**Hand-over after customer visit: suction side pool cleaner**

The customer is a consumer brand selling pool equipment through dealers. It wants a cleaner for in-ground home pools that runs off the filter pump the owner already has. It will be made under contract, 40,000 a year. It sells in the middle of the range, so cost counts at every step, but returns in the first season would hurt more.

What it has to do:

- Work on a flow of 6 m³/h, with the pump pulling up to 0.5 bar below pool pressure. No electricity in the water.
- Clean the floor of an 8 × 4 m pool in a four-hour pump run, unattended. The path may be random, so allow ten passes over every spot.
- Turn away from walls and corners by itself, and come back onto its base after it tips or is dropped in.
- Work down to 3 m.
- Take standard 38 mm (1½ in) pool hose cuffs, with their one-degree taper. The hose must not wind up.

What it has to survive:

- Being hauled off the floor by its hose: 150 N along the outlet.
- Being carried or pushed sideways by whatever the owner grabs on top: 100 N.
- Running into walls: 35 N on the part that touches.
- Chlorinated water, sand and full sun.

Limits:

- At most 1.6 kg with its first length of hose; people lift it out one-handed.
- It must stand in a pump-house locker 650 × 500 mm and 450 mm high, with the hose off.
- Whatever wears must be changed by the owner at the poolside, with no more than a screwdriver.

The maker is a plastics moulder with a hand assembly bench. It has no moulds that unscrew a part, and it wants few loose fasteners.

**Design reasoning**

**What the numbers ask for**

Ten passes over 32 m² with a track about 0.39 m wide is 820 m. In four hours that is 3.4 m/min, so slow travel will do. Power is not scarce: 1.67 l/s at 0.5 bar is 83 W at most. Sand, sun and owner service are the harder demands.

**A drive with no gears in the sand**

A turbine with driven wheels is the first candidate. Water at 2.4 m/s turns a 60 mm paddle wheel at some 760 rpm. A 100 mm road wheel needs about 11 rpm for 3.4 m/min, a reduction of 70 to 1. That means several gear stages running in sand.

I choose a soft tube with a flat waist instead. The waist is 11.2 mm high and 33.6 mm wide inside, or 296 mm², so the water passes at 5.6 m/s. The chamber round it is open to the end of the outlet tube, where the water runs at 3.0 m/s. Without losses the waist is then ½ × 1000 × (5.6² − 3.0²) = 11 kPa below its chamber, and it pinches shut. Once it is shut, pool pressure at the inlet pushes it open again.

Each closure stops the water column. In the 250 mm inner tube alone that is 1.67 kg/s × 0.25 m = 0.42 N·s, which jolts the cleaner along the tube. I estimate hops of 20 mm, five a second, or 6 m/min. This must be tested.

The diaphragm is silicone, 50 Shore A, with a 2.2 mm wall, thickened where it folds along each side.

**Leaning the tube**

An upright tube would only lift the cleaner. At 45 degrees the jolt splits equally, 0.71 forward and 0.71 up. At 60 degrees the forward share drops to 0.5. The 45-degree tube with its wheel stands 386 mm high.

**Holding the floor**

The base is a soft TPU disc, 80 Shore A, 394 mm over its lobes and 436 mm over its fins. A rigid plate would bridge the curve between floor and wall. The web is 2.6 mm thick, domed near the centre, and flat from 160 mm radius outward.

The disc runs freely on a TPU foot pad, so the head can steer above it. Its 104 mm hole is stretched over a 116 mm sole and turns on a 102 mm neck. Seven slots in the sole give 730 mm², against 688 mm² at the diaphragm's inlet. They are only 4.2 mm high, so a thicker pebble gets in only when a hop lifts the sole.

**Turning from walls and getting upright**

A free wheel near the top of the tube reaches 351 mm ahead of the steering axis, 133 mm beyond the disc. A 128 mm wheel would stand only 5 mm ahead of the hose cuff, so I take a 260 mm ring with a 128 mm ring inside it. The wheel is PP. Its five spokes are up to 16 mm deep along its axis and its outer ring 14 mm, to bear the push of a wall.

For righting, a hinged float holds 90 cm³ of air. That is almost 0.9 N at 101 mm from the pivot, or at most 0.09 N·m, which turns the head only while the float lies against a stop. It swings 149 degrees, from the tube back to the foot. Below the tube, a 316 steel bar 19 mm thick and 52 mm long adds 119 g in a keel. The keel covers have flood holes, so no air lightens the keel and their welds needn't be tight.

**A diaphragm the owner can reach**

If the diaphragm were clamped straight into the body, its upper joint would lie deep in a narrow bore. I put it in a cassette with its sleeve, inner tube and nut. The owner peels off the foot pad, pinches two finger pads and draws the cassette out.

Suction on the shut diaphragm is 0.05 N/mm² × 688 mm² = 34 N, which I take as 35 N. On the sleeve round it the same suction makes some 100 N more. Together they press the cassette onto its seat, so the latches only hold it when the pump is off. The inner tube's shoulder pushes the nut against four ribs in the body. An O-ring, 53 × 3 mm, squeezed by 13%, keeps pool water from bypassing the diaphragm.

The nut has to screw on, yet leave a mould that opens straight. It therefore has a single turn of thread, parted into four lands by the grooves that pass the tube's guide fins. A C-clip stops it from backing off.

**The hose joint**

An acetal swivel tube runs on a 1 mm polyethylene ring and is held under the lip of a screwed collar. At 150 N the lip carries 150 / 163 mm² = 0.9 MPa. Two 3 × 10 mm stainless screws hold the collar, each with 6.2 mm in the neck. The collar is thinner, 3.6 mm under each screw head, and there each screw presses on it with 75 / (3 × 3.6) = 7 MPa. The hose cuff pushes onto the taper. There are no cables.

**Moulding it all**

At 40,000 a year almost every plastic piece is injection moulded. Long walls drawn from a core or cavity get about 0.6 degrees of draft or more. The body is ASA for the sun, with a 2.5 mm wall. Its cavity splits in the plane of symmetry, which forms the fins, keel and latch windows, and one core, drawn out at the foot end, forms the bore. The sleeve, nut and inner tube sit out of the sun and are ABS. The retaining clip, clip ring, C-clip, swivel tube and pivot pin are acetal. O-ring, screws and hose are bought; the ballast is sawn from bar.

**Order of assembly**

1. Build the cassette: ring and diaphragm on the inner tube, then sleeve, nut, C-clip, O-ring and retaining clip.
2. Press the ballast between its crush ribs and weld the keel covers.
3. Fit thrust ring, swivel tube, collar and two screws.
4. Click in the cassette, then work the foot pad's lip over the body flange.
5. Weld the float, pin it to the body and screw the cap onto the pin.
6. Stretch on the disc, snap on the wheel, push on the hose.

**Check against the brief**

- **Flow and suction:** the passages suit 6 m³/h: the waist takes ½ × 1000 × 5.6² = 16 of the 50 kPa; that the diaphragm beats steadily is to be tested. No electricity: met.
- **Floor in four hours:** to be tested; the estimate is 6 m/min against 3.4 needed.
- **Turning away and righting:** to be tested.
- **3 m depth:** met for strength; the float's welds are to be leak tested. Only the float holds air. Its caps see 1.24 × 0.03 MPa × (21.7 / 2.2)² = 3.6 MPa; ASA yields at some 40.
- **38 mm cuffs:** met; the spigot is 38 mm across at half its length and has the one-degree taper.
- **No winding up:** the swivel has no stop; that it turns freely under suction and in sand is to be tested.
- **150 N on the hose:** met at swivel, collar and screws (7 MPa against the same 40). The cuff's grip on the taper and the soft joints of foot and disc are to be tested.
- **100 N sideways:** on the float, the pivot pin sees 13 MPa. Bending of the arms is to be tested. The wheel stands higher and may be grabbed too: not met. Carried by its rim, one spoke alone would see 71 × 99 / 156 = 45 MPa and the outer ring at least 11 × 71 / 25 = 31 MPa, where PP yields at about 24. Spokes and outer ring need at least twice their section modulus.
- **35 N on the wall:** met as a steady load at the spokes and the outer ring. At 45 degrees, 25 N of it bends the wheel out of its plane and 25 N presses in the plane. Spokes only 5.4 mm deep would see 105 MPa in one alone, or 35 MPa shared by three. A round 6 mm ring would see at least 25 × 163 / (8 × 21.2) = 24 MPa midway along the 163 mm between two spokes, about where impact-grade PP yields. With the deeper spokes, one alone sees 25 × 99 / 156 = 16 MPa beside the hub. The deeper ring bends with 25 × 163 / 8 = 509 N·mm each way. That is 509 / 115 = 4.4 MPa and 509 / 49.5 = 10.3 MPa, or 11 MPa together, and 22 MPa if the spokes didn't clamp it at all. The stiffer wheel hits the wall harder: if nothing else gave, I estimate some 60 N in a passing hop, against 12 N with the shallow spokes. One spoke alone would then see 42 × 99 / 156 = 27 MPa, a little above yield, so this too calls for the stronger spokes. That the hub and its barbs bear the load, and the whole wheel a season of such knocks, is to be tested.
- **Chlorine, sand and sun:** materials chosen for it; ageing of acetal and silicone is to be tested. So is the diaphragm's life: five beats a second fold it 72,000 times in a four-hour run.
- **1.6 kg:** not shown; the estimate, 1.5 kg with the lead hose, leaves only 0.1 kg. The pieces' masses must be added up, stronger wheel included, and any excess taken out of the disc's web.
- **Locker:** met, at most 569 × 436 × 386 mm.
- **Owner service:** the cassette comes out without tools. Prising off the C-clip and the wheel with a screwdriver, and refitting the diaphragm, are to be tested. The collar's two screws free the swivel tube and its ring. The float's pivot pin draws out once the screw in its cap is undone. Snap hooks on the cap would catch inside the boss, where the owner can't release them, so a third 3 × 10 mm stainless screw, with 8 mm in the pin, holds it at the price of one more loose fastener.
- **No unscrewing moulds, few fasteners:** met, with three screws.
- **Cost:** not costed; moulds, material and bench time must be priced before release.

design.py (build123d, millimetres) builds the pieces and their assembly, and ends with product, the parts list, where each made piece names the folder of its shop programs. Its other words: bodies: what moves as one, the first standing still; joins: how the copies of a body hold; joints: a tree, each at 0 in the pose drawn; holds_by: the pair that keeps a setting, or hand, or load; flexible: thin and springy; stops: copies that meet at the end of a range; order: each copy with the way it comes from, and how far; show: about six seconds of the product at work; limbs: a latch, tab or flap that bends as part of its piece; yearly: how many are made in a year; spec: the ratings, loads, sizes and flows of such a product; turn: leaves its place by turning; lead: screwed in along its way; aside: pushed off its place meanwhile. Part 1 of 2:

FILE: design.py
"""Suction side pool cleaner with a diaphragm drive, a finned disc, a float and a deflector wheel."""
import functools
import math

from build123d import *


# ---- Layout. Pieces on the tube are drawn with z along it, from where it crosses the disc's axis; their +x is its underside.
TILT, HEADING = 45, 90
TUBE_HEIGHT = 35
DRAFT, SHUT_OFF = math.tan(math.radians(0.6)), math.tan(math.radians(3))
DIRECTOR_W, DIRECTOR_H = 0.6, 0.35  # the energy director of each ultrasonic weld, drawn sunk into the face that it melts
FOOT = Rot(0, 0, HEADING)
TUBE = FOOT * Pos(0, 0, TUBE_HEIGHT) * Rot(0, 90 - TILT, 0)

# ---- Finned disc. Places are (radius, degrees from a large hole).
LOBES = 10
DISC_TURN = 5
WEB = 2.6
DISC_HOLE_R = 52
HUB_Z = 6.2
WEB_LINE = [(DISC_HOLE_R, HUB_Z), [61, 6.7], (70, 8), [86, 9.2], (100, 7.4), [130, 1.9], (160, 0)]
LOBE_R, NOTCH_R = 197, 186
NOTCH_FROM, NOTCH_TO = 12.7, 22.2
DISC_HOLES = [(100, 0, 12.5), (80, 17, 8), (153, -6.2, 6.5), (153, 11.1, 6.5)]
RIB_ROOT, RIB_CREST, RIB_TOP = 4.4, 2.8, 14
RIB_PATHS = [[(110, -2.6), (160, -1.3), (210, -4.8)], [(110, 0.8), (160, 1.3), (210, -2.4)], [(110, 4.2), (160, 3.9), (210, 0)]]
RIB_START, RIB_KNEE, RIB_WAIST, RIB_TIP = (112.5, 6.5), (123, 10.8), (160, 9.2), (207, 11.5)
RIB_HEEL, RIB_NOSE = (195.5, 0.7), 2
# Pointed fin: radius, angles of both edges, height of underside and edges, depth of the trough between the edges
FIN_ROWS = [(90, 19.6, 21, 10.1, 11.9, 0.05), (106, 17.2, 23.6, 7.4, 9.5, 0.2), (125, 16.1, 24.7, 3.8, 6.4, 0.5),
            (148, 15.7, 25, 1.5, 4.7, 1), (170, 14.7, 24.1, 1, 6.2, 2.2),
            (186, 13.1, 21.8, 1.5, 8.4, 2.6), (198, 11.6, 18, 5.2, 10.6, 1.6), (209, 10.3, 13.7, 9.6, 13.2, 0.6), (218, 9.5, 10.3, 13.3, 15.6, 0.1)]
FIN_LEAN = 0.07

# ---- Foot pad. Outlines are the corners on one side.
RIM = [(-67, 24), (-28, 61), (22, 61), (48, 46), (68, 22)]
RIM_Z, FOOT_H, RIM_WALL, LIP_W, RIM_EDGE, RIM_CORNER = 21.4, 30.8, 2.6, 7.5, 3, 6
FLANGE_Z, FLANGE_T = 24, 4.2
NECK_R, MOUTH_R = 51, 48.7
SOLE_R, SOLE_Z = 58, HUB_Z - 0.1
SOLE_SLOTS, SOLE_SLOT_W, SOLE_SLOT_H, REAR_SLOT_W = [22.5, 67.5, 112.5], 22, 4.2, 44
LEG_X, LEG_W, LEG_Z = 2, 19, 10.2
STOP_RIB_T, STOP_RIB_R = 2.4, 57

# ---- Main body. Stations are (radius, z).
WALL = 2.5
BODY_BASE, BODY_STEP, BODY_SHOULDER, BODY_NECK = (35.4, -60), (31.5, 167), (29, 176), (23, 322)
SHOULDER_BLEND = 25
SEAT_R = 27.3
NUT_STOPS, NUT_STOP_R, NUT_STOP_T, NUT_STOP_L, NUT_STOP_PLAY = 4, 24.2, 1.6, 86, 0.2
NECK_FLANGE_R, NECK_FLANGE_T = 27.5, 4
SPIGOT_R, NECK_TOP, GUIDE_R, GUIDE_Z = 21.8, 337, 19.3, 312
FLANGE_FRONT, TAB_W, FLANGE_BLEND = 57, 28, 1.6
PIVOT_Z, PIVOT_UP, BOSS_D, PIN_D, PIN_PLAY = 52, 37, 13.6, 8.4, 0.4
WINDOW_Z, WINDOW_L, WINDOW_W = 8, 6.5, 11
VENT_Z, VENT_D = 154.5, 3  # under the float; it lets the air out of the room round the sleeve
# Fins: rows of (z, reach to the side, height above the axis)
WING = [(-25, 15, 28), (-9, 25.5, 27.5), (9, 34, 24), (26, 41.5, 18.5), (44, 45.5, 12.5), (62, 46, 7.5), (86, 42.5, 4), (112, 38, 4.5),
        (134, 34.5, 9), (162, 25, 16)]
# Gill under the wing: rows of (z, upper edge, lower edge), each edge as (reach, height), and the corners (z, height) of its pocket
GILL = [(-23, (16, 28.2), (17, 27)), (-9, (24, 27.5), (28, 21.5)), (5, (30.5, 25), (36, 15)), (21, (38, 20.2), (40.5, 8))]
GILL_TO = (31, (41.3, 16.8), (41.5, 15.6))
GILL_POCKET = [(-11, 25.2), (20.3, 10.4), (25.5, 16.8), (8, 22.8)]
NECK_FIN = [(235, 22, -9), (243, 31, -6), (253, 34, -1.5), (263, 32, 4), (272, 28, 10.5), (280, 21.5, 16), (287, 11, 19.5)]
FIN_EDGE, FIN_SLOPE = 2.2, 0.11
SIDE_FIN = [(1, 25), (14, 45), (26.5, 58.5), (41, 68), (55, 71.5), (66, 68.5), (82, 57), (94, 44), (109, 21)]
SIDE_FIN_X, SIDE_FIN_T = 19, 3.4
# Keel: (depth below the axis, z)
KEEL = [(30, 34), (40, 46), (50, 62), (56.5, 82), (52, 96), (40, 101.5), (29, 103)]
KEEL_HALF = 28.5
POCKET_TOP, COVER_T, COVER_LEDGE = 24, 2, 1  # the keel's ballast pocket and its covers
COVER_GATE_Z, GATE_RELIEF, GATE_RELIEF_L = 66, 0.6, 5
FLOOD_HOLES, FLOOD_HOLE_D = [(27.5, 39), (27.5, 97)], 3  # drain and vent of that pocket, at (depth, z)
BALLAST_D, BALLAST_AT, BALLAST_PLAY, BALLAST_LEAD, CRADLE_T = 19, (43.3, 82), 0.3, 0.8, 2.4
CRUSH_RIBS, CRUSH, CRUSH_RIB_T, CRUSH_RIB_H, CRUSH_RIB_HALF = 3, 0.1, 1.6, 6, 16
SCREW_Z, SCREW_D, SCREW_SEAT, SCREW_HEAD_D, SCREW_HEAD_T = 331.5, 3, 25.6, 5.3, 2.1
SCREW_L, SCREW_PITCH, SCREW_PILOT, SCREW_RIB_W, SCREW_RIB_R = 10, 1.34, 2.4, 6, 15.3  # 6.2 of each collar screw lie in the neck

# ---- Cassette
TUBE_R, TUBE_TOP_R, TUBE_FROM, TUBE_TO = 15.5, 14.8, 122, 372
TUBE_BORE_R, TUBE_THROAT_Z = 14.1, 290
BEAD_R, BEAD_Z, BEAD_L = 16.4, 133, 4
THREAD_D, THREAD_PITCH, THREAD_FROM, THREAD_TO = 35, 3, 164, 181
THREAD_DEPTH, THREAD_FLANK, THREAD_PLAY, THREAD_START = 1.4, math.tan(math.radians(15)), 0.25, 166.5
TUBE_SHOULDER_R, TUBE_SHOULDER_T = 19, 2  # the nut is tightened on it, which sets the length of the diaphragm
GUIDE_FIN_R, GUIDE_FIN_T, GUIDE_FIN_FROM, GUIDE_FIN_TO = 19, 2, 307, 325
C_CLIP_Z, C_CLIP_W, C_CLIP_R, C_CLIP_GAP, C_GROOVE_R = 181.3, 5, 18.9, 27, 15
NOSE_Z, NOSE_R, NOSE_BORE_R, SLEEVE_BEAD_Z, SLEEVE_BEAD_R = 19, 21.1, 19.2, 32.5, 22.8
NOSE_RIM_R, NOSE_RIM_T = 17, 2.2  # the rim that stands in the groove of the diaphragm
LUG_W, LUG_T, LUG_PLAY, BAYONET_TURN = 8, 2.5, 0.2, 28
SLEEVE_R, SLEEVE_CONE_Z, SLEEVE_WALL, COLLAR_R, COLLAR_Z = 26, 60, 2, 28.6, 153
ORING_BORE, ORING_CORD, ORING_Z, ORING_GROOVE_W = 53, 3, 160.5, 4  # squeezed by 13%
SLEEVE_MOUTH_R = 24.9
NUT_R, NUT_FLANGE_T, NUT_HUB_R, NUT_RIBS, NUT_RIB_T = 26.2, 2.5, 19.7, 12, 1.6
NUT_GROOVE_W, NUT_WINDOW_R = 3.4, 23.2
CLIP_PLATE_T, CLIP_R, CLIP_COLLAR_L, CLIP_WALL, CLIP_GATE_R = 2.5, 31, 10, 2, 27.5
LATCH_Y, LATCH_T, LATCH_W, LATCH_BARB = 30.5, 2, 10, 1.3
LATCH_PLAY = 0.9  # all that body, sleeve and clip can scatter together; the suction keeps the cassette on its seat
CRANK_FROM, CRANK_TO, PAD_Y, PAD_END, PAD_HOOK = 5, -6, 20, -18, 1.5  # the finger pads of the latches
LIP_Z, LIP_R = 10, 20.9
INLET_R, RUBBER, RIM_SQUEEZE, RING_SQUEEZE = 14.8, 2.2, 0.4, 0.2
# Waist: rows of (z, half height, half width) outside
WAIST = [(25, 17, 17), (38, 16, 17.4), (55, 13.4, 18.2), (72, 9.8, 18.8), (86, 7.8, 19), (98, 9.4, 18.8), (110, 14.4, 18), (120, 17, 17)]
FOLD_R, FOLD_FROM, FOLD_TO = 2.2, 48, 116
DIAPHRAGM_RIBS, DIAPHRAGM_RIB_T, DIAPHRAGM_RIB_PITCH, DIAPHRAGM_RIB_Z = 5, 2, 4.8, 92
RUN_OUT_TO, RUN_OUT_SAG = 106, 0.9  # the ribs rise out of the wall in a hollow arc
OUTLET_R, OUTLET_TO = 18, 146
RING_Z, RING_W, RING_BORE_R, RING_R = 138.5, 3.5, 17.1, 18.8
RING_PLAY, OUTLET_RELIEF, OUTLET_RELIEF_L = 0.5, 0.8, 2  # room for the ring past its barb, and under the barb
CLOSE_ANGLE, WALL_HALF = 6.5, 12

# ---- Swivel, wheel and hose
THRUST_T, SWIVEL_FLANGE_R, SWIVEL_FLANGE_T, SWIVEL_PLAY, SWIVEL_END_PLAY = 1, 21.4, 2.5, 0.25, 0.4
HOSE_SPIGOT_D, SPIGOT_TAPER, SWIVEL_WALL, SWIVEL_TOP = 38, math.tan(math.radians(1)), 2.2, 392  # 38 mm (1 1/2 in) pool hose cuff
SKIRT_R, COLLAR_FLANGE_R, COLLAR_FLANGE_T, BUSH_TOP = 24.5, 31.5, 3, 349.5
SCREW_BOSS_D, SCREW_SINK = 8, 1.4
WHEEL_BEAD_R, WHEEL_BEAD_Z, WHEEL_GROOVE_R, HUB_BARB = 25.9, 342.2, 24.2, 1.2
JOURNAL_R, JOURNAL_TO, JOURNAL_BORE_R, COLLAR_TOP = 26.05, 364.5, 23.1, 369  # the closed part of the hub runs on it
WHEEL_Z, WHEEL_TURN = 359, 169.5
OUTER_RING_R, OUTER_RING_D, OUTER_RING_H, INNER_RING_R, INNER_RING_D, HUB_RING_R = 130, 6, 14, 64, 5.4, 30.5
SPOKES = 5
# Spoke: rows of (radius, half width, half height). It is blended into the hub and both rings, and is deep along the axis, to bear the push of a wall.
# At the hub it stays above the slots between the fingers.
SPOKE = [(27.5, 5.6, 6.3), (31, 5, 6.3), (36, 4, 8), (58, 3, 8), (60.5, 3.3, 8), (62.5, 4.4, 8), (65.5, 4.4, 8), (67.5, 3.2, 8),
         (70, 2.9, 7.8), (97, 2.4, 6.6), (106, 4, 6.2), (123, 2.8, 5.4), (126, 3.1, 5.3), (129, 4.6, 5.3)]
HUB_BORE_R, HUB_WALL, HUB_FROM, HUB_TO = WHEEL_BEAD_R + 0.35, 1.9, NECK_TOP + COLLAR_FLANGE_T - 0.05, 369.5
HUB_SLOTS, HUB_SLOT_W, HUB_SLOT_L, HUB_SLOT_TURN = 6, 7.5, 12.5, 4
PLAIN_FINGERS, FINGER_LEAD = 3, 0.4  # every other finger of the hub has no barb
HOSE_R, HOSE_ROOT_R, HOSE_BORE_R, HOSE_PITCH = 21, 20.5, 19, 6
CUFF_Z, CUFF_R, CUFF_STEP, CUFF_TO, CUFF_L = 355, 22.3, 386, 398, 45
CUFF_BEADS, CUFF_BEAD_W, CUFF_BEAD_H = [(CUFF_R, 377), (HOSE_R + 0.3, 393)], 3, 0.6  # rings round the cuff, at (radius, z)
CUFF_GRIP = 0.2  # the cuff is pushed up the taper until it grips, which takes up the tolerances
HOSE_PATH = [(0, 0, CUFF_TO), (2, -3, 422), (11, -14, 455), (27, -32, 483), (46, -57, 507), (69, -88, 522), (94, -123, 528), (149, -199, 522),
             (207, -280, 503), (265, -364, 481), (317, -445, 466), (338, -478, 460)]

# ---- Float. The arm is drawn about the pivot, with x along the tube.
FLOAT_R, FLOAT_SEAT_R, FLOAT_BORE_R, FLOAT_ALONG = 25.7, 23.7, 21.7, 99
ARM_Y, ARM_T, ARM_EDGE, ARM_RING_R, EYE_R, ARM_PLAY = 21.5, 6, 1.8, 28.6, 7.5, 0.4
ARM_KNEE, ARM_KNEE_R, CREASE = (55, 21), 30, 0.3
ARM_HOLES, ARM_HOLE_ANGLE = [(29.5, 5.6), (59, 7.6)], 7.5
KEY_W, KEY_H, PIN_KEY_W = 4, 1, 2
CAP_R, CAP_H, CAP_WALL, CAP_EDGE = 26, 5.4, 2.2, 3.5
CAP_LUGS, CAP_LUG_T, CAP_LUG_W, CAP_LUG_L = 4, 1.2, 3, 2
HEAD_D, HEAD_T = 14.4, 4.2
POCKET_L, POCKET_W = 17.5, 4
PIVOT_SEAT, PIVOT_PILOT_L = 2, 14.5  # 8 of the cap's screw lie in the pin
FLOAT_SWING = 148.7


def on_line(a, b, z):
    """The radius at z between two stations."""
    return a[0] + (b[0] - a[0]) * (z - a[1]) / (b[1] - a[1])


def polar(r, degrees):
    return r * math.cos(math.radians(degrees)), r * math.sin(math.radians(degrees))


def body_r(z):
    return on_line(BODY_BASE, BODY_STEP, z)


def spigot_r(z):
    return HOSE_SPIGOT_D / 2 + ((CUFF_Z + SWIVEL_TOP) / 2 - z) * SPIGOT_TAPER


FLOAT_AT = (FLOAT_ALONG, body_r(PIVOT_Z + FLOAT_ALONG) + FLOAT_R + 0.08 - PIVOT_UP)
FLOAT_END = ARM_Y + ARM_T + ARM_PLAY
PIN_END = ARM_Y + ARM_T + 0.3
ORING_ROOT_R = ORING_BORE / 2
THREAD_CREST_R = THREAD_D / 2 - THREAD_PLAY
THREAD_ROOT_R = THREAD_CREST_R - THREAD_DEPTH
NUT_BORE_R, NUT_TURN_Z = THREAD_D / 2, THREAD_START + THREAD_PITCH + THREAD_PLAY / 2 - 0.02
SWIVEL_Z = NECK_TOP + THRUST_T
COLLAR_FROM, COLLAR_LIP = BODY_NECK[1] + NECK_FLANGE_T, SWIVEL_Z + SWIVEL_FLANGE_T + SWIVEL_END_PLAY
FLOOR = Plane(TUBE.inverse() * FOOT)


def outline(points, plane=Plane.XZ):
    """A face through corner points. A third number rounds that corner; a point given as a list is the middle of an arc."""
    with BuildSketch(plane, mode=Mode.PRIVATE) as sketch:
        with BuildLine():
            ring = [tuple(point[:2]) for point in (*points, points[0])]
            for k, point in enumerate(points):
                if isinstance(point, list):
                    ThreePointArc(*ring[k - 1:k + 2])
                elif not isinstance(points[(k + 1) % len(points)], list):
                    Line(*ring[k:k + 2])
        make_face()
        for x, y, radius in (point for point in points if len(point) == 3):
            fillet(sketch.vertices().sort_by_distance((x, y, 0))[0], radius)
    return sketch.sketch


def turned(points):
    """A solid of revolution about z through (radius, z) points."""
    with BuildPart(mode=Mode.PRIVATE) as part:
        revolve(outline(points), Axis.Z)
    return part.part


# ---------------------------------------------------------------- disc and foot
def web_line(lift):
    """The underside of the web from hub to rim, raised by lift."""
    return [type(point)((point[0], point[1] + lift)) for point in WEB_LINE]


def disc_rib(path):
    """One swept rib, with a nose that overhangs the rim."""
    with BuildPart(mode=Mode.PRIVATE) as rib:
        for z, width in ((0, RIB_ROOT), (RIB_TOP, RIB_CREST)):
            left, right = ([polar(r, a + side * math.degrees(width / 2 / r)) for r, a in path] for side in (1, -1))
            add(outline([left[0], list(left[1]), left[2], right[2], list(right[1]), right[0]], Plane.XY.offset(z)))
        loft(ruled=True)
        add(turned([RIB_START, RIB_KNEE, list(RIB_WAIST), RIB_TIP, (RIB_TIP[0] + 0.2, RIB_TIP[1] - RIB_NOSE), RIB_HEEL,
                    (WEB_LINE[-1][0], RIB_HEEL[1]), (RIB_KNEE[0], WEB + 1.5)]), mode=Mode.INTERSECT)
    return rib.part


def disc_fin():
    """One pointed fin: a shallow trough that rises from the web and curls up past the rim."""
    with BuildPart(mode=Mode.PRIVATE) as fin:
        for r, first, last, low, top, trough in FIN_ROWS:
            a, b = Vector(polar(r, first)), Vector(polar(r, last))
            half = (b - a).length / 2
            foot = half + FIN_LEAN * (top - low)
            add(outline([(-foot, low), (foot, low), (half, top), [0, top - trough], (-half, top)],
                        Plane((a + b) / 2, b - a, (b - a).cross(Vector(0, 0, 1)))))
        loft()
    return fin.part


@functools.cache
def make_disc():
    step = 360 / LOBES
    with BuildPart() as disc:
        rim = []
        for k in range(LOBES):
            rim += [polar(NOTCH_R, NOTCH_FROM + k * step), polar(NOTCH_R, NOTCH_TO + k * step),
                    list(polar(LOBE_R, (NOTCH_TO + NOTCH_FROM + step) / 2 + k * step))]
        extrude(outline(rim, Plane.XY.offset(-1)), FOOT_H, dir=(0, 0, 1))
        add(turned([*web_line(0), (LOBE_R + 5, 0), (LOBE_R + 5, WEB), *web_line(WEB)[::-1]]), mode=Mode.INTERSECT)
        with PolarLocations(0, LOBES):
            add([disc_fin(), *(disc_rib(path) for path in RIB_PATHS)])
        with BuildSketch():
            for r, angle, d in DISC_HOLES:
                with PolarLocations(r, LOBES, angle):
                    Circle(d / 2)
        extrude(amount=FOOT_H, both=True, mode=Mode.SUBTRACT)
    return disc.part


def rim_face(inset, z, plane=Plane.XY):
    """The faceted outline of the foot, drawn in by inset."""
    with BuildSketch(plane.offset(z), mode=Mode.PRIVATE) as sketch:
        Polygon(*[(x, -y) for x, y in RIM], *RIM[::-1], align=None)
        if inset:
            offset(amount=-inset, kind=Kind.INTERSECTION)
        fillet(sketch.vertices(), max(RIM_CORNER - inset, 2))
    return sketch.sketch


@functools.cache
def make_foot():
    lip_z = FLANGE_Z + FLANGE_T + 0.1
    with BuildPart() as foot:
        extrude(rim_face(0, RIM_Z), FOOT_H - RIM_Z, taper=1)
        fillet(foot.edges().group_by(Axis.Z)[-1], RIM_EDGE)
        reach = RIM[-1][0] + 5
        extrude(outline([(-reach, RIM_Z + reach * DRAFT), (0, RIM_Z), (reach, RIM_Z + reach * DRAFT), (reach, 0), (-reach, 0)]), reach,
                both=True, mode=Mode.SUBTRACT)
        # neck and ramped sole, between which the disc runs
        add(turned([(MOUTH_R, 0), (NECK_R + 2, 0), (SOLE_R, SOLE_Z - 2.4), (SOLE_R, SOLE_Z - 0.8), (NECK_R, SOLE_Z), (NECK_R, FLANGE_Z - 1),
                    (MOUTH_R - 1, FLANGE_Z - 1)]))
        # legs and ribs that stop the disc from above
        side = RIM[1][1] - 0.15
        leg = [(LEG_X, NECK_R - 1), (LEG_X + STOP_RIB_T, NECK_R - 1), (LEG_X + STOP_RIB_T, side - RIM_WALL),
               (LEG_X + LEG_W, side - RIM_WALL + 0.3), (LEG_X + LEG_W, side - 0.3), (LEG_X, side)]
        for way in (1, -1):
            extrude(outline([(x, way * y) for x, y in leg], Plane.XY.offset(LEG_Z)), RIM_Z + 1 - LEG_Z, dir=(0, 0, 1))
        with Locations((0, 0, LEG_Z)):
            Box(2 * STOP_RIB_R, STOP_RIB_T, RIM_Z + 1 - LEG_Z, align=(Align.CENTER, Align.CENTER, Align.MIN))
        add(turned([(0, -1), (MOUTH_R + 1.8, -1), (MOUTH_R, SOLE_Z), (MOUTH_R - 0.3, FLANGE_Z), (0, FLANGE_Z)]), mode=Mode.SUBTRACT)
        # channel for the flange of the body, under the lip
        extrude(rim_face(RIM_WALL, FLANGE_Z), lip_z - FLANGE_Z, mode=Mode.SUBTRACT)
        loft([rim_face(LIP_W, lip_z), rim_face(LIP_W - 1.2, FOOT_H + 0.5)], ruled=True, mode=Mode.SUBTRACT)
        # water slots
        for angle, width in [(a * side, SOLE_SLOT_W) for a in SOLE_SLOTS for side in (1, -1)] + [(180, REAR_SLOT_W)]:
            across = Plane(origin=(*polar(MOUTH_R - 10, angle), 0), x_dir=(*polar(1, angle + 90), 0), z_dir=(*polar(1, angle), 0))
            extrude(outline([(-width / 2 - 1, -1), (width / 2 + 1, -1), (width / 2 - 1, SOLE_SLOT_H), (1 - width / 2, SOLE_SLOT_H)],
                            across), 30, mode=Mode.SUBTRACT)
    return foot.part


# ---------------------------------------------------------------- body
def fin_loft(rows, root=15):
    """A thin swept fin on the +y side, with a round edge."""
    with BuildPart(mode=Mode.PRIVATE) as fin:
        for z, reach, up in rows:
            r = FIN_EDGE / 2
            add(outline([(-up - r - FIN_SLOPE * root, reach - r - root), (-up + r + 0.02 * root, reach - r - root), (-up + r, reach - r),
                         [-up, reach], (-up - r, reach - r)], Plane.XY.offset(z)))
        loft()
    return fin.part


def keel_face(inset, y, top):
    """The side outline of the keel at y, drawn in by inset, and closed at the depth top."""
    with BuildSketch(Plane.XZ.offset(-y), mode=Mode.PRIVATE) as sketch:
        with BuildLine():
            middle = Spline(*KEEL)
            points = [middle @ (k / 12) + (middle % (k / 12)).rotate(Axis.Z, 90) * inset for k in range(13)]
        with BuildLine():
            edge = Spline(*points)
            ends = [p + t * ((top - p.X) / t.X) for p, t in ((edge @ 0, edge % 0), (edge @ 1, edge % 1))]
            Polyline(edge @ 1, ends[1], ends[0], edge @ 0)
        make_face(sketch.pending_edges[-4:])
    return sketch.sketch


def keel_loft(inset, y0, y1, top, lean):
    with BuildPart(mode=Mode.PRIVATE) as keel:
        loft([keel_face(inset, y0, top), keel_face(inset + lean, y1, top + lean)], ruled=True)
    return keel.part


def body_bore():
    return [(BODY_BASE[0] - WALL, BODY_BASE[1]), (BODY_STEP[0] - WALL, BODY_STEP[1]), (SEAT_R, BODY_STEP[1]),
            (BODY_SHOULDER[0] - WALL, BODY_SHOULDER[1]),
            (on_line(BODY_SHOULDER, BODY_NECK, GUIDE_Z - 6) - WALL, GUIDE_Z - 6), (GUIDE_R + 0.25, GUIDE_Z), (GUIDE_R, NECK_TOP)]


def crush_rib():
    """Half of a rib that grips the ballast, drawn about the ballast's axis, with a lead-in at its end."""
    crest, root = BALLAST_D / 2 - CRUSH, BALLAST_D / 2 + CRUSH_RIB_H
    with BuildPart(mode=Mode.PRIVATE) as rib:
        for z, r in ((0, crest), (CRUSH_RIB_HALF - 3, crest), (CRUSH_RIB_HALF, crest + BALLAST_LEAD)):
            half = CRUSH_RIB_T / 2 - z * DRAFT
            add(outline([(r, 0.4 - half), (r + 0.6, -half), (root, -half), (root, half), (r + 0.6, half), (r, half - 0.4)], Plane.XY.offset(z)))
        loft(ruled=True)
    return rib.part


def body_side():
    """Fins, gill, keel and pivot boss of the +y side."""
    lean, ledge = KEEL_HALF * DRAFT * 1.5, KEEL_HALF - COVER_T
    seat = Plane((BALLAST_AT[0], 0, BALLAST_AT[1]), x_dir=(-1, 0, 0), z_dir=(0, 1, 0))
    with BuildPart(mode=Mode.PRIVATE) as pocket:
        add(keel_loft(WALL + lean, CRADLE_T / 2, KEEL_HALF, POCKET_TOP + lean, -lean / 2))
        # the ballast passes through the middle web, and is pressed in between three ribs
        with Locations(seat):
            Cone((BALLAST_D + BALLAST_PLAY) / 2, (BALLAST_D + BALLAST_PLAY) / 2 + 0.3, CRADLE_T / 2, align=(Align.CENTER, Align.CENTER, Align.MIN))
            with PolarLocations(0, CRUSH_RIBS):
                add(crush_rib(), mode=Mode.SUBTRACT)
    with BuildPart(mode=Mode.PRIVATE) as director:
        inset, top, half = WALL - COVER_LEDGE + 0.7, POCKET_TOP - 0.1, DIRECTOR_W / 2
        add(keel_loft(inset - half, ledge, ledge + DIRECTOR_H, top - half, half - 0.05))
        add(keel_loft(inset + half, ledge, ledge + DIRECTOR_H, top + half, 0.05 - half), mode=Mode.SUBTRACT)
    with BuildPart(mode=Mode.PRIVATE) as keel:
        add(keel_loft(0, 0, KEEL_HALF, SIDE_FIN_X, lean))
        add(pocket.part, mode=Mode.SUBTRACT)
        # ledge on which the cover is welded, with a relief for the stub of its gate
        add(keel_loft(WALL - COVER_LEDGE, ledge, KEEL_HALF, POCKET_TOP - COVER_LEDGE, 0), mode=Mode.SUBTRACT)
        with Locations((POCKET_TOP - COVER_LEDGE, ledge + COVER_T, COVER_GATE_Z)):
            Box(2 * GATE_RELIEF, 2 * COVER_T, GATE_RELIEF_L, mode=Mode.SUBTRACT)
        add(director.part)
    with BuildPart(mode=Mode.PRIVATE) as side_fin:
        with BuildSketch(Plane.YZ.offset(SIDE_FIN_X)):
            with BuildLine():
                edge = Spline(*[(y, z) for z, y in SIDE_FIN])
                Line(edge @ 1, edge @ 0)
            make_face()
        extrude(amount=SIDE_FIN_T, both=True)
        root, reach = min(y for _, y in SIDE_FIN) - 1, max(y for _, y in SIDE_FIN) + 1
        wedge = [(SIDE_FIN_X + s * t / 2, y) for s, t, y in ((-1, SIDE_FIN_T, root), (1, SIDE_FIN_T, root), (1, FIN_EDGE, reach),
            (-1, FIN_EDGE, reach))]
        extrude(outline(wedge, Plane.XY), BODY_STEP[1], dir=(0, 0, 1), mode=Mode.INTERSECT)
        fillet(side_fin.edges().filter_by(GeomType.LINE, reverse=True), FIN_EDGE / 2 - 0.2)
    with BuildPart(mode=Mode.PRIVATE) as boss:
        with BuildSketch(Plane.XZ):
            with Locations((-PIVOT_UP, PIVOT_Z)):
                Circle(BOSS_D / 2 + 0.2)
        extrude(amount=-(ARM_Y - 0.3), taper=0.6)
    with BuildPart(mode=Mode.PRIVATE) as gill:
        sections = [outline([(-high, y_high), (-high, y_high - 14), (0.3 - low, y_high - 14), (-low, y_low)], Plane.XY.offset(z))
                    for z, (y_high, high), (y_low, low) in (*GILL, GILL_TO)]
        loft(sections[:-1])
        loft(sections[-2:])
        extrude(outline([(-up, z) for z, up in GILL_POCKET]), WING[4][1], dir=(0, 1, 0), mode=Mode.SUBTRACT)
    return [keel.part, side_fin.part, boss.part, fin_loft(WING), gill.part, fin_loft(NECK_FIN)]


def nut_stop():
    """A rib in the bore, on whose end the cassette nut bears when the suction pulls on the shut diaphragm."""
    with BuildPart(mode=Mode.PRIVATE) as rib:
        for up, depth in ((0, 3.8), (NUT_STOP_L, 1.2)):
            with BuildSketch(Plane.XY.offset(BODY_STEP[1] + NUT_FLANGE_T + NUT_STOP_PLAY + up)):
                with Locations((NUT_STOP_R - up * DRAFT, 0)):
                    Rectangle(depth, NUT_STOP_T + 2 * up * DRAFT, align=(Align.MIN, Align.CENTER))
        loft(ruled=True)
    return rib.part


def screw_boss():
    """A pad in the neck, for the thread of a collar screw; its ramp leads the inner tube past."""
    with BuildPart(mode=Mode.PRIVATE) as boss:
        for z, r in ((NECK_TOP, SCREW_RIB_R), (SCREW_Z - SCREW_RIB_W / 2, SCREW_RIB_R + 0.1), (SCREW_Z - 1.3 * SCREW_RIB_W, GUIDE_R + 0.5)):
            with BuildSketch(Plane.XY.offset(z)):
                with Locations((r, 0)):
                    Rectangle(GUIDE_R + 1 - r, SCREW_RIB_W - 2 * (NECK_TOP - z) * DRAFT, align=(Align.MIN, Align.CENTER))
        loft(ruled=True)
    return boss.part


def flange_plate():
    """The flange that the foot grips, thinner toward its sides for draft."""
    half = RIM[1][1]
    with BuildPart(mode=Mode.PRIVATE) as flange:
        extrude(rim_face(RIM_WALL + 0.1, FLANGE_Z), FLANGE_T)
        for way in (1, -1):
            notch = [(FLANGE_FRONT, TAB_W / 2), (FLANGE_FRONT - 1, half), (2 * half, half), (2 * half, TAB_W / 2 - 3)]
            extrude(outline([(x, way * y) for x, y in notch], Plane.XY.offset(FLANGE_Z)), 2 * FLANGE_T, both=True, mode=Mode.SUBTRACT)
        top = FLANGE_Z + FLANGE_T
        extrude(outline([(-half, top - half * DRAFT), (0, top), (half, top - half * DRAFT), (half, top + 1), (-half, top + 1)], Plane.YZ),
                2 * half, both=True, mode=Mode.SUBTRACT)
    return FLOOR * flange.part


@functools.cache
def make_body():
    flange_to = BODY_NECK[1] + NECK_FLANGE_T
    edge_r = NECK_FLANGE_R - NECK_FLANGE_T / 2 + 0.2
    side = body_side()
    with BuildPart() as body:
        for z in (BODY_BASE[1], PIVOT_Z, BODY_STEP[1]):
            with BuildSketch(Plane.XY.offset(z)):
                Circle(body_r(z))
        loft()
        split(bisect_by=FLOOR.offset(FLANGE_Z))
        add(flange_plate())
        # one half gets its blend and its fins, and is mirrored
        split(bisect_by=Plane.ZX)
        fillet(body.faces().filter_by(GeomType.BSPLINE).edges().sort_by(Axis.Z)[0], FLANGE_BLEND)
        add(side)
        split(bisect_by=FLOOR.offset(FLANGE_Z))
        split(bisect_by=Plane.ZX)
        mirror(about=Plane.ZX)
        add(turned([(0, BODY_STEP[1]), BODY_STEP, (*BODY_SHOULDER, SHOULDER_BLEND), BODY_NECK, (edge_r, BODY_NECK[1] + 0.2),
                    [NECK_FLANGE_R, BODY_NECK[1] + NECK_FLANGE_T / 2], (edge_r, flange_to - 0.2), (SPIGOT_R, flange_to),
                    (SPIGOT_R, NECK_TOP - 0.6), (SPIGOT_R - 0.6, NECK_TOP), (0, NECK_TOP)]))
        add(turned([(0, BODY_BASE[1]), *body_bore(), (0, NECK_TOP)]), mode=Mode.SUBTRACT)
        with PolarLocations(0, NUT_STOPS, 180 / NUT_STOPS):
            add(nut_stop())
        with Locations(Plane((-body_r(VENT_Z), 0, VENT_Z), z_dir=(-1, 0, 0))):
            Cylinder(VENT_D / 2, 4 * WALL, mode=Mode.SUBTRACT)
        for way in (1, -1):
            # boss behind each collar screw, and its pilot hole, which the screw seals
            with Locations(Rot(0, 0, 90 * way)):
                add(screw_boss())
            with Locations(Plane((0, way * SPIGOT_R, SCREW_Z), z_dir=(0, way, 0))):
                Cylinder(SCREW_PILOT / 2, 2 * (SPIGOT_R - SCREW_RIB_R + 1), mode=Mode.SUBTRACT)
                Cone(SCREW_PILOT / 2, SCREW_D / 2 + 0.1, 0.4, align=(Align.CENTER, Align.CENTER, Align.MAX), mode=Mode.SUBTRACT)
            # latch window
            with Locations((0, way * body_r(WINDOW_Z), WINDOW_Z + WINDOW_L / 2)):
                Box(WINDOW_W, 4 * WALL, WINDOW_L, mode=Mode.SUBTRACT)
            # bore for the pivot pin
            with Locations(Plane((-PIVOT_UP, 0, PIVOT_Z), z_dir=(0, way, 0))):
                Cone((PIN_D + PIN_PLAY) / 2, (PIN_D + PIN_PLAY) / 2 + ARM_Y * DRAFT, ARM_Y, align=(Align.CENTER, Align.CENTER, Align.MIN),
                     mode=Mode.SUBTRACT)
    return body.part


@functools.cache
def make_keel_cover():
    with BuildPart() as cover:
        add(keel_loft(WALL - COVER_LEDGE + 0.2, -COVER_T / 2, COVER_T / 2, POCKET_TOP - COVER_LEDGE + 0.3, 0))
        # the pocket floods through these, so that no air lightens the keel
        with BuildSketch(Plane.XZ):
            with Locations(*FLOOD_HOLES):
                Circle(FLOOD_HOLE_D / 2)
        extrude(amount=COVER_T, both=True, mode=Mode.SUBTRACT)
    return cover.part


@functools.cache
def make_ballast():
    with BuildPart() as ballast:
        Cylinder(BALLAST_D / 2, 2 * (KEEL_HALF - COVER_T - BALLAST_PLAY))
    return ballast.part


# ---------------------------------------------------------------- cassette
def waist_loft(less):
    """The flattened part of the diaphragm; less gives its bore."""
    with BuildPart(mode=Mode.PRIVATE) as waist:
        for z, high, wide in WAIST:
            with BuildSketch(Plane.XY.offset(z)):
                Ellipse(high - less, wide - less)
        loft()
    return waist.part


def diaphragm_rib(y):
    """A pair of ribs over the outlet cone. Toward the throat they run out into the wall, and leave no step where it flexes."""
    throat, top = min(WAIST, key=lambda row: row[1]), WAIST[-1]
    side = abs(y) + DIAPHRAGM_RIB_T / 2
    start = Vector(throat[1] * math.sqrt(1 - (side / throat[2]) ** 2), DIAPHRAGM_RIB_Z)
    end = Vector(math.sqrt(top[1] ** 2 - side ** 2) - 0.2, RUN_OUT_TO)
    middle = (start + end) / 2 + (end - start).normalized().rotate(Axis.Z, 90) * RUN_OUT_SAG
    edge = [(start.X, start.Y), [middle.X, middle.Y], (end.X, end.Y, 4), (end.X, top[0])]
    with BuildPart(mode=Mode.PRIVATE) as rib:
        extrude(outline([(0, start.Y), *edge, (0, top[0])], Plane.XZ), DIAPHRAGM_RIB_T / 2, both=True)
        mirror(about=Plane.YZ)
    return Pos(0, y, 0) * rib.part


@functools.cache
def make_diaphragm():
    first, last = WAIST[0], WAIST[-1]
    seat, behind, groove = NOSE_RIM_R + RIM_SQUEEZE, NOSE_Z + NOSE_RIM_T, RING_BORE_R + RING_SQUEEZE
    stop, catch, relief = RING_Z - RING_PLAY, RING_Z + RING_W, TUBE_R + OUTLET_RELIEF
    with BuildPart() as diaphragm:
        add(waist_loft(0))
        # side folds, and the ribs that stiffen the outlet cone
        for way in (1, -1):
            with Locations((0, way * (NOSE_BORE_R - FOLD_R + 0.5), (FOLD_FROM + FOLD_TO) / 2)):
                Cylinder(FOLD_R, FOLD_TO - FOLD_FROM)
        for k in range(DIAPHRAGM_RIBS):
            add(diaphragm_rib((k - (DIAPHRAGM_RIBS - 1) / 2) * DIAPHRAGM_RIB_PITCH))
        add(waist_loft(RUBBER), mode=Mode.SUBTRACT)
        # inlet lip and bead; the rim of the sleeve's nose stands in the groove between them
        add(turned([(INLET_R + 2.5, LIP_Z), (LIP_R - 1.5, LIP_Z), (LIP_R, LIP_Z + 3), (LIP_R, NOSE_Z), (seat, NOSE_Z), (seat, behind),
                    (NOSE_BORE_R - 0.1, behind), (NOSE_BORE_R - 0.1, behind + 1.8), (first[1] + 0.3, first[0]), (INLET_R - 0.2, first[0]),
                    (INLET_R, LIP_Z + 5), [INLET_R + 0.7, LIP_Z + 2]]))
        # outlet, which the ring squeezes behind the bead of the inner tube; its barbed end stands off the tube, and folds in as the ring passes
        add(turned([(INLET_R - 0.2, last[0]), (OUTLET_R - 0.5, last[0]), (OUTLET_R - 0.5, BEAD_Z - 3), (OUTLET_R + 0.2, BEAD_Z),
                    (OUTLET_R + 0.2, stop), (groove, stop), (groove, catch), (OUTLET_R, catch), (OUTLET_R, catch + 0.5),
                    (RING_BORE_R, OUTLET_TO), (relief, OUTLET_TO), (relief, catch + 0.5), (TUBE_R, catch + 0.5 - OUTLET_RELIEF_L),
                    *tube_bead()[::-1], (TUBE_R, TUBE_FROM), (INLET_R - 0.2, TUBE_FROM)]))
    return diaphragm.part


def tube_bead():
    return [(TUBE_R, BEAD_Z), (BEAD_R, BEAD_Z + BEAD_L - 1.5), (BEAD_R, BEAD_Z + BEAD_L - 0.5), (TUBE_R, BEAD_Z + BEAD_L)]


@functools.cache
def make_clip_ring():
    with BuildPart() as ring:
        z = RING_W / 2
        add(turned([(RING_BORE_R + 0.3, -z), (RING_R - 0.3, -z), (RING_R, 0), (RING_R - 0.3, z), (RING_BORE_R + 0.3, z), (RING_BORE_R, 0)]))
    return ring.part


def tube_bore():
    throat = TUBE_BORE_R - (TUBE_THROAT_Z - TUBE_FROM) * DRAFT * 0.9
    return [(TUBE_BORE_R, TUBE_FROM), (throat, TUBE_THROAT_Z), (throat + (TUBE_TO - TUBE_THROAT_Z) * DRAFT * 0.9, TUBE_TO)]


def thread_turn(inner, outer, z, play=0):
    """One turn of the thread's groove between two radii, from +y at the height z. Less the play, it is the ridge of the nut."""
    pitch_r = THREAD_ROOT_R + THREAD_DEPTH / 2
    low, high = (THREAD_PITCH / 4 + 0.05 + (r - pitch_r) * THREAD_FLANK - play / 2 for r in (inner, outer))
    with BuildPart(mode=Mode.PRIVATE) as turn:
        with BuildLine():
            Helix(THREAD_PITCH, THREAD_PITCH, pitch_r, center=(0, 0, z))
        sweep(outline([(inner, z - low), (outer, z - high), (outer, z + high), (inner, z + low)]), is_frenet=True)
    return Rot(0, 0, 90) * turn.part


@functools.cache
def make_inner_tube():
    r, under, clip_to = THREAD_CREST_R, THREAD_FROM - TUBE_SHOULDER_T, C_CLIP_Z + C_CLIP_W + 0.2
    with BuildPart() as tube:
        # above the thread nothing but the fins stands out past its root, so the nut passes with THREAD_PLAY a side
        add(turned([(TUBE_R - 0.4, TUBE_FROM), (TUBE_R, TUBE_FROM + 1), *tube_bead(), (TUBE_R, under, 0.8), (TUBE_SHOULDER_R, under + 0.3),
                    (TUBE_SHOULDER_R, THREAD_FROM - 0.03), (r, THREAD_FROM), (r, THREAD_TO - THREAD_DEPTH), (THREAD_ROOT_R - 0.2, THREAD_TO),
                    (C_GROOVE_R, THREAD_TO + 0.1), (C_GROOVE_R, clip_to), (THREAD_ROOT_R, clip_to + 0.05), (THREAD_ROOT_R, clip_to + 1),
                    (TUBE_R, clip_to + 3), (TUBE_TOP_R, TUBE_TO - 1), (TUBE_TOP_R - 0.4, TUBE_TO), *tube_bore()[::-1]]))
        for k in range(math.ceil((THREAD_TO - THREAD_START) / THREAD_PITCH) + 1):
            add(thread_turn(THREAD_ROOT_R, r + 0.3, THREAD_START + k * THREAD_PITCH), mode=Mode.SUBTRACT)
        # four fins that centre it in the neck
        fin = [(TUBE_TOP_R - 0.3, GUIDE_FIN_FROM), (GUIDE_FIN_R - 0.05, GUIDE_FIN_FROM + 3), (GUIDE_FIN_R - 0.05, GUIDE_FIN_TO - 3),
               (TUBE_TOP_R - 0.3, GUIDE_FIN_TO)]
        for k in range(4):
            extrude(outline(fin, Plane.XZ.rotated((0, 0, 90 * k))), GUIDE_FIN_T / 2, both=True)
    return tube.part


def sleeve_bore():
    behind = NOSE_Z + NOSE_RIM_T
    return [(NOSE_RIM_R, NOSE_Z + 0.3), (NOSE_RIM_R + 0.05, behind - 0.4), (NOSE_RIM_R + 0.45, behind), (NOSE_BORE_R, behind),
            (NOSE_BORE_R + 0.2, SLEEVE_BEAD_Z + 4), (SLEEVE_MOUTH_R - (BODY_STEP[1] - SLEEVE_CONE_Z) * DRAFT, SLEEVE_CONE_Z),
            (SLEEVE_MOUTH_R, BODY_STEP[1])]


@functools.cache
def make_sleeve():
    top, low, high = BODY_STEP[1], ORING_Z - ORING_GROOVE_W / 2, ORING_Z + ORING_GROOVE_W / 2
    lug_top = SLEEVE_BEAD_Z - CLIP_PLATE_T - LUG_PLAY
    with BuildPart() as sleeve:
        # two bayonet lugs, by which the retaining clip draws the cassette out
        add(turned([(NOSE_R - 0.5, lug_top - LUG_T), (SLEEVE_BEAD_R, lug_top - LUG_T + 0.4), (SLEEVE_BEAD_R, lug_top - 0.04),
                    (NOSE_R - 0.5, lug_top)]))
        Box(3 * NOSE_R, LUG_W, 2 * SLEEVE_BEAD_Z, mode=Mode.INTERSECT)
        add(turned([(NOSE_RIM_R + 0.3, NOSE_Z), (NOSE_R - 0.4, NOSE_Z), (NOSE_R, NOSE_Z + 0.8), (NOSE_R, SLEEVE_BEAD_Z),
                    (SLEEVE_BEAD_R, SLEEVE_BEAD_Z), (SLEEVE_BEAD_R, SLEEVE_BEAD_Z + 2), (NOSE_R + 0.5, SLEEVE_BEAD_Z + 4), (SLEEVE_R, SLEEVE_CONE_Z),
                    (SLEEVE_MOUTH_R + SLEEVE_WALL, COLLAR_Z), (COLLAR_R, COLLAR_Z + 2), (COLLAR_R, low), (ORING_ROOT_R, low + 0.1, 0.5),
                    (ORING_ROOT_R, high - 0.1, 0.5), (COLLAR_R, high), (COLLAR_R, top - 0.5), (COLLAR_R - 0.5, top), *sleeve_bore()[::-1]]))
    return sleeve.part


@functools.cache
def make_gasket():
    with BuildPart() as gasket:
        Torus((ORING_BORE + ORING_CORD) / 2, ORING_CORD / 2)
    return gasket.part


def nut_grooves():
    """Four grooves that pass the fins of the inner tube, and part the nut's one turn of thread into four lands."""
    with BuildPart(mode=Mode.PRIVATE) as grooves:
        for turn in (0, 90):
            for z in (THREAD_FROM, THREAD_TO):
                with BuildSketch(Plane.XY.offset(z)):
                    Rectangle(2 * (GUIDE_R + (THREAD_TO - z) * DRAFT), NUT_GROOVE_W + 2 * (THREAD_TO - z) * SHUT_OFF, rotation=turn)
            loft()
    return grooves.part


def nut_rib(thick, edge):
    """A drafted rib on the hub of the nut, out to an edge of (radius, z) points."""
    with BuildPart(mode=Mode.PRIVATE) as rib:
        for out, z in edge:
            half = thick / 2 + (THREAD_TO - z) * DRAFT
            add(outline([(NUT_HUB_R - 1, -half), (out, -half), (out, half), (NUT_HUB_R - 1, half)], Plane.XY.offset(z)))
        loft(ruled=True)
    return rib.part


@functools.cache
def make_nut():
    low, seat = THREAD_FROM, BODY_STEP[1]
    deck, spigot = seat + NUT_FLANGE_T, SLEEVE_MOUTH_R - 0.2
    with BuildPart() as nut:
        add(turned([(NUT_BORE_R + 0.3, low), (NUT_HUB_R + (THREAD_TO - low) * DRAFT, low), (NUT_HUB_R, THREAD_TO), (NUT_BORE_R + 0.15, THREAD_TO),
                    (NUT_BORE_R, NUT_TURN_Z + THREAD_PITCH / 2), (NUT_BORE_R + 0.1, low + 0.3)]))
        # one full turn of thread, which leaves its mould without unscrewing
        add(thread_turn(THREAD_ROOT_R + THREAD_PLAY, NUT_BORE_R + 0.5, NUT_TURN_Z, THREAD_PLAY))
        # The flange hangs on the ribs alone. Through the windows between them (330 mm2) the chamber round the diaphragm breathes.
        add(turned([(NUT_WINDOW_R - 0.1, low), (spigot - 0.4, low), (spigot, seat), (NUT_R, seat), (NUT_R - 0.03, deck, 0.5),
                    (NUT_WINDOW_R + 0.1, deck)]))
        with PolarLocations(0, NUT_RIBS):
            add(nut_rib(NUT_RIB_T, [(NUT_WINDOW_R + 0.5, low), (NUT_WINDOW_R + 0.5, deck), (GUIDE_R + 2, THREAD_TO)]))
        with PolarLocations(0, 4):
            add(nut_rib(NUT_GROOVE_W + 3.6, [(GUIDE_R + 1.8, low), (GUIDE_R + 1.6, THREAD_TO)]))
        add(nut_grooves(), mode=Mode.SUBTRACT)
    return nut.part


@functools.cache
def make_c_clip():
    bore, z = C_GROOVE_R + 0.05, C_CLIP_W / 2
    with BuildPart() as clip:
        add(turned([(bore + 0.1, -z), (C_CLIP_R - 0.1, -z), (C_CLIP_R, 0), (C_CLIP_R - 0.1, z), (bore + 0.1, z), (bore, 0)]))
        jaw = math.sqrt(bore ** 2 - (C_CLIP_GAP / 2) ** 2)
        extrude(outline([(0, 0), (jaw, -C_CLIP_GAP / 2), (jaw + 1, -C_CLIP_GAP / 2), (C_CLIP_R, -C_CLIP_R - 4), (C_CLIP_R + 1, 0),
                         (C_CLIP_R, C_CLIP_R + 4), (jaw + 1, C_CLIP_GAP / 2), (jaw, C_CLIP_GAP / 2)], Plane.XY),
                C_CLIP_W, both=True, mode=Mode.SUBTRACT)
    return clip.part


def latch():
    """The latch on the +y side. Its barb stands in the window of the body; further on it is cranked in to a hooked finger pad."""
    root, catch, bore = SLEEVE_BEAD_Z - CLIP_PLATE_T + 1, WINDOW_Z + LATCH_PLAY, body_r(WINDOW_Z) - WALL
    # below the barb its heel bears on the bore of the body
    tip, heel = bore + LATCH_BARB, math.sqrt(bore ** 2 - (LATCH_W / 2) ** 2) + 0.05
    back, pad_back, knee = LATCH_Y - LATCH_T, PAD_Y - LATCH_T, LATCH_T * 0.4
    edge = [(LATCH_Y, root), (heel - 0.3, catch + WINDOW_L - 1), (tip, catch + 1), (tip, catch), (heel, catch), (heel, CRANK_FROM, 3),
            (PAD_Y, CRANK_TO, 3), (PAD_Y, PAD_END + 2), (PAD_Y + PAD_HOOK, PAD_END + 2), (PAD_Y + PAD_HOOK, PAD_END, 1), (pad_back, PAD_END, 1),
            (pad_back, CRANK_TO + knee, 5), (heel - LATCH_T, CRANK_FROM + knee, 1), (back, root - 3), (back - 1.2, root)]
    with BuildPart(mode=Mode.PRIVATE) as arm:
        extrude(outline(edge, Plane.YZ), LATCH_W / 2, both=True, taper=0.6)
    return arm.part


def clip_bore():
    """The bore of the retaining clip, with the two notches by which the lugs of the sleeve come in."""
    top, bore = SLEEVE_BEAD_Z, NOSE_R + 0.2
    under = top - CLIP_PLATE_T
    with BuildPart(mode=Mode.PRIVATE) as room:
        add(turned([(0, under - CLIP_COLLAR_L), (bore - 0.05, under - CLIP_COLLAR_L), (bore + 0.08, top - 0.3), (bore + 0.38, top), (0, top)]))
        with Locations((0, 0, under)):
            Box(2 * (SLEEVE_BEAD_R + 0.3), LUG_W + 0.8, CLIP_PLATE_T, rotation=(0, 0, BAYONET_TURN), align=(Align.CENTER, Align.CENTER, Align.MIN))
    return room.part


@functools.cache
def make_retaining_clip():
    top, skin = SLEEVE_BEAD_Z, NOSE_R + 0.2 + CLIP_WALL
    under, low = top - CLIP_PLATE_T, top - CLIP_PLATE_T - CLIP_COLLAR_L
    with BuildPart() as clip:
        add(turned([(0, low), (skin - 0.2, low + 0.05), (skin, under), (CLIP_R, under + 0.25), (CLIP_R, top - 0.7), (CLIP_R - 0.5, top - 0.2),
                    (skin + 1.5, top), (0, top)]))
        # flat pad at which it is gated
        with Locations((0, CLIP_GATE_R, top)):
            Cylinder(2, 1, align=(Align.CENTER, Align.CENTER, Align.MAX))
        add(clip_bore(), mode=Mode.SUBTRACT)
        # slots in its collar, in which the lugs turn under the plate as far as their stop
        stop, entry = -LUG_W / 2 - 0.2, polar(SLEEVE_BEAD_R, BAYONET_TURN)[1] + LUG_W / 2 + 0.3
        with BuildPart(mode=Mode.PRIVATE) as slot:
            extrude(outline([(stop, under - LUG_T - 0.8), (entry, under - LUG_T - 0.8), (entry, under), (stop, under)], Plane.YZ),
                    CLIP_R, dir=(1, 0, 0))
        with PolarLocations(0, 2):
            add(slot.part, mode=Mode.SUBTRACT)
            add(latch())
    return clip.part


# ---------------------------------------------------------------- swivel, wheel and hose
@functools.cache
def make_thrust_ring():
    with BuildPart() as ring:
        with BuildSketch():
            Circle(SWIVEL_FLANGE_R)
            Circle(spigot_r(SWIVEL_Z) - SWIVEL_WALL, mode=Mode.SUBTRACT)
        extrude(amount=THRUST_T)
    return ring.part


@functools.cache
def make_swivel_tube():
    shoulder, tip = SWIVEL_Z + SWIVEL_FLANGE_T, spigot_r(SWIVEL_TOP)
    with BuildPart() as tube:
        add(turned([(spigot_r(SWIVEL_Z) - SWIVEL_WALL, SWIVEL_Z), (SWIVEL_FLANGE_R, SWIVEL_Z), (SWIVEL_FLANGE_R - 0.03, shoulder),
                    (spigot_r(shoulder), shoulder, 0.6), (spigot_r(SWIVEL_TOP - 1), SWIVEL_TOP - 1), (tip - 0.6, SWIVEL_TOP),
                    (tip - SWIVEL_WALL, SWIVEL_TOP)]))
    return tube.part


def collar_bore():
    """From the journal of the swivel tube down to the seat on the neck."""
    bore, journal = SPIGOT_R + 0.1, spigot_r(COLLAR_LIP) + SWIVEL_PLAY
    return [(journal - 0.08, BUSH_TOP), (journal, COLLAR_LIP + 0.3), (journal + 0.3, COLLAR_LIP), (bore - 0.05, COLLAR_LIP),
            (bore + 0.1, COLLAR_FROM + 0.5), (bore + 0.6, COLLAR_FROM)]

@functools.cache
def make_collar():
    low, well, bush, flange_to = COLLAR_FROM, COLLAR_LIP + 2.4, collar_bore()[1][0], NECK_TOP + COLLAR_FLANGE_T
    mouth = JOURNAL_BORE_R + (COLLAR_TOP - well) * DRAFT
    with BuildPart() as collar:
        # skirt, flange, the groove for the barbs of the wheel, the journal with its lead-in, and the bush of the swivel tube
        add(turned([(SKIRT_R, low), (SKIRT_R, NECK_TOP, 0.7), (COLLAR_FLANGE_R - 1, NECK_TOP + 0.4),
                    [COLLAR_FLANGE_R, NECK_TOP + COLLAR_FLANGE_T / 2], (COLLAR_FLANGE_R - 1, flange_to - 0.4), (WHEEL_GROOVE_R, flange_to),
                    (WHEEL_GROOVE_R, WHEEL_BEAD_Z), (WHEEL_BEAD_R, WHEEL_BEAD_Z + 0.05), (JOURNAL_R, HUB_FROM + HUB_SLOT_L), (JOURNAL_R, JOURNAL_TO),
                    (WHEEL_BEAD_R - HUB_BARB - 0.2, COLLAR_TOP), (mouth, COLLAR_TOP), (JOURNAL_BORE_R, well, 0.5),
                    (bush + 1.7, well, 0.5), (bush + 1.5, BUSH_TOP), *collar_bore()]))
        for way in (1, -1):
            with Locations(Plane((0, way * (SKIRT_R - 1.5), SCREW_Z), z_dir=(0, way, 0))):
                Cone(SCREW_BOSS_D / 2 + 0.2, SCREW_BOSS_D / 2, SCREW_SEAT + SCREW_SINK - SKIRT_R + 1.5, align=(Align.CENTER, Align.CENTER, Align.MIN))
                Cone(SCREW_D / 2, SCREW_D / 2 + 0.2, SCREW_L, mode=Mode.SUBTRACT)
            with Locations(Plane((0, way * SCREW_SEAT, SCREW_Z), z_dir=(0, way, 0))):
                Cone(SCREW_HEAD_D / 2 + 0.25, SCREW_HEAD_D / 2 + 0.3, SCREW_SINK, align=(Align.CENTER, Align.CENTER, Align.MIN), mode=Mode.SUBTRACT)
    return collar.part


@functools.cache
def make_screw():
    with BuildPart() as screw:
        r, head = SCREW_D / 2, SCREW_HEAD_D / 2
        add(turned([(0, -SCREW_L), (r - 0.5, -SCREW_L), (r, 0.5 - SCREW_L), (r, 0), (head, 0), (head, SCREW_HEAD_T - 0.9), (head - 0.9, SCREW_HEAD_T),
                    (0, SCREW_HEAD_T)]))
        with Locations((0, 0, SCREW_HEAD_T)):
            Box(SCREW_D, 0.6, 2.6, mode=Mode.SUBTRACT)
            Box(0.6, SCREW_D, 2.6, mode=Mode.SUBTRACT)
    return screw.part


def hub_bore():
    barb, catch = WHEEL_BEAD_R - HUB_BARB, WHEEL_BEAD_Z - 0.2
    return [(HUB_BORE_R + (HUB_TO - catch) * DRAFT, HUB_TO), (HUB_BORE_R, catch), (barb, catch), (barb + 0.02, catch - 0.9), (barb + 0.9, HUB_FROM)]


def hub_slots():
    """The slots that part the foot of the hub into six fingers."""
    half = HUB_SLOT_W / 2
    with BuildPart(mode=Mode.PRIVATE) as slots:
        for k in range(HUB_SLOTS):
            angle = 360 / SPOKES / 2 + HUB_SLOT_TURN + 360 / HUB_SLOTS * k
            across = Plane(origin=(*polar(HUB_BORE_R - 4, angle), HUB_FROM), x_dir=(*polar(1, angle + 90), 0), z_dir=(*polar(1, angle), 0))
            extrude(outline([(-half - 0.4, -1), (half + 0.4, -1), (half - 0.4, HUB_SLOT_L), (0.4 - half, HUB_SLOT_L)], across), 8)
    return slots.part


def finger_relief():
    """The room that leaves one finger of the hub plain, with a lead-in in place of the barb."""
    catch = hub_bore()[1][1]
    slot = Plane.XZ.rotated((0, 0, 360 / SPOKES / 2 + HUB_SLOT_TURN))
    with BuildPart(mode=Mode.PRIVATE) as relief:
        revolve(outline([(WHEEL_GROOVE_R, HUB_FROM), (HUB_BORE_R + FINGER_LEAD, HUB_FROM), (HUB_BORE_R, catch), (WHEEL_GROOVE_R, catch)], slot),
                Axis.Z, 360 / HUB_SLOTS)
    return relief.part


@functools.cache
def make_wheel():
    skin = HUB_BORE_R + HUB_WALL
    with BuildPart() as wheel:
        add(turned([(skin, HUB_FROM), (skin + 0.3, WHEEL_Z - 5.5), [HUB_RING_R + 2, WHEEL_Z], (skin + 0.3, WHEEL_Z + 5.5),
                    (skin + 0.1, HUB_TO), *hub_bore()]))
        with BuildSketch(Plane.XZ):
            with Locations((OUTER_RING_R, WHEEL_Z)):
                Ellipse(OUTER_RING_D / 2, OUTER_RING_H / 2)
            with Locations(Location((INNER_RING_R, WHEEL_Z), 180)):
                Circle(INNER_RING_D / 2)
        revolve(axis=Axis.Z)
        with BuildPart(mode=Mode.PRIVATE) as spoke:
            for r, wide, high in SPOKE:
                with BuildSketch(Plane.YZ.offset(r)):
                    with Locations((0, WHEEL_Z)):
                        Ellipse(wide, high)
            loft(ruled=True)
        with PolarLocations(0, SPOKES, 360 / SPOKES / 2):
            add(spoke.part)
        add(hub_slots(), mode=Mode.SUBTRACT)
        with PolarLocations(0, PLAIN_FINGERS):
            add(finger_relief(), mode=Mode.SUBTRACT)
    return wheel.part


@functools.cache
def make_hose():
    way = (Vector(HOSE_PATH[-1]) - Vector(HOSE_PATH[-2])).normalized()
    path = Edge.make_spline([Vector(p) for p in HOSE_PATH], [Vector(0, 0, 1), way])
    ribs, end = round(path.length / HOSE_PITCH), path @ 1

    def circle(at, along, r):
        return Plane(at, along.cross(Vector(1, 1, 0)), along) * Edge.make_circle(r)

    outside = [(0, HOSE_R)] + [((k + t) / ribs, r) for k in range(ribs) for t, r in ((0.34, HOSE_ROOT_R), (0.68, HOSE_R), (1, HOSE_R))]
    inside = [(k / ribs, HOSE_BORE_R) for k in range(ribs, -1, -1)]
    rings = [circle(path @ t, path % t, r) for t, r in outside + inside]
    with BuildPart() as hose:
        add(Solid(Shell([Face.make_surface_from_curves(a, b) for a, b in zip(rings, rings[1:] + rings[:1])])).fix())
        add(turned([(spigot_r(CUFF_Z) - CUFF_GRIP, CUFF_Z), (CUFF_R, CUFF_Z), (CUFF_R, CUFF_STEP), (HOSE_R + 0.3, CUFF_STEP + 2),
                    (HOSE_R + 0.3, CUFF_TO), (spigot_r(CUFF_TO) - CUFF_GRIP, CUFF_TO)]))
        for r, z in CUFF_BEADS:
            add(turned([(r - 0.2, z - CUFF_BEAD_W / 2), [r + CUFF_BEAD_H, z], (r - 0.2, z + CUFF_BEAD_W / 2)]))
        add(Plane(end, z_dir=way) * turned([(HOSE_BORE_R - 0.2, 0), (HOSE_R + 0.3, 0), (CUFF_R, 3), (CUFF_R, CUFF_L), (HOSE_SPIGOT_D / 2, CUFF_L)]))
    return hose.part
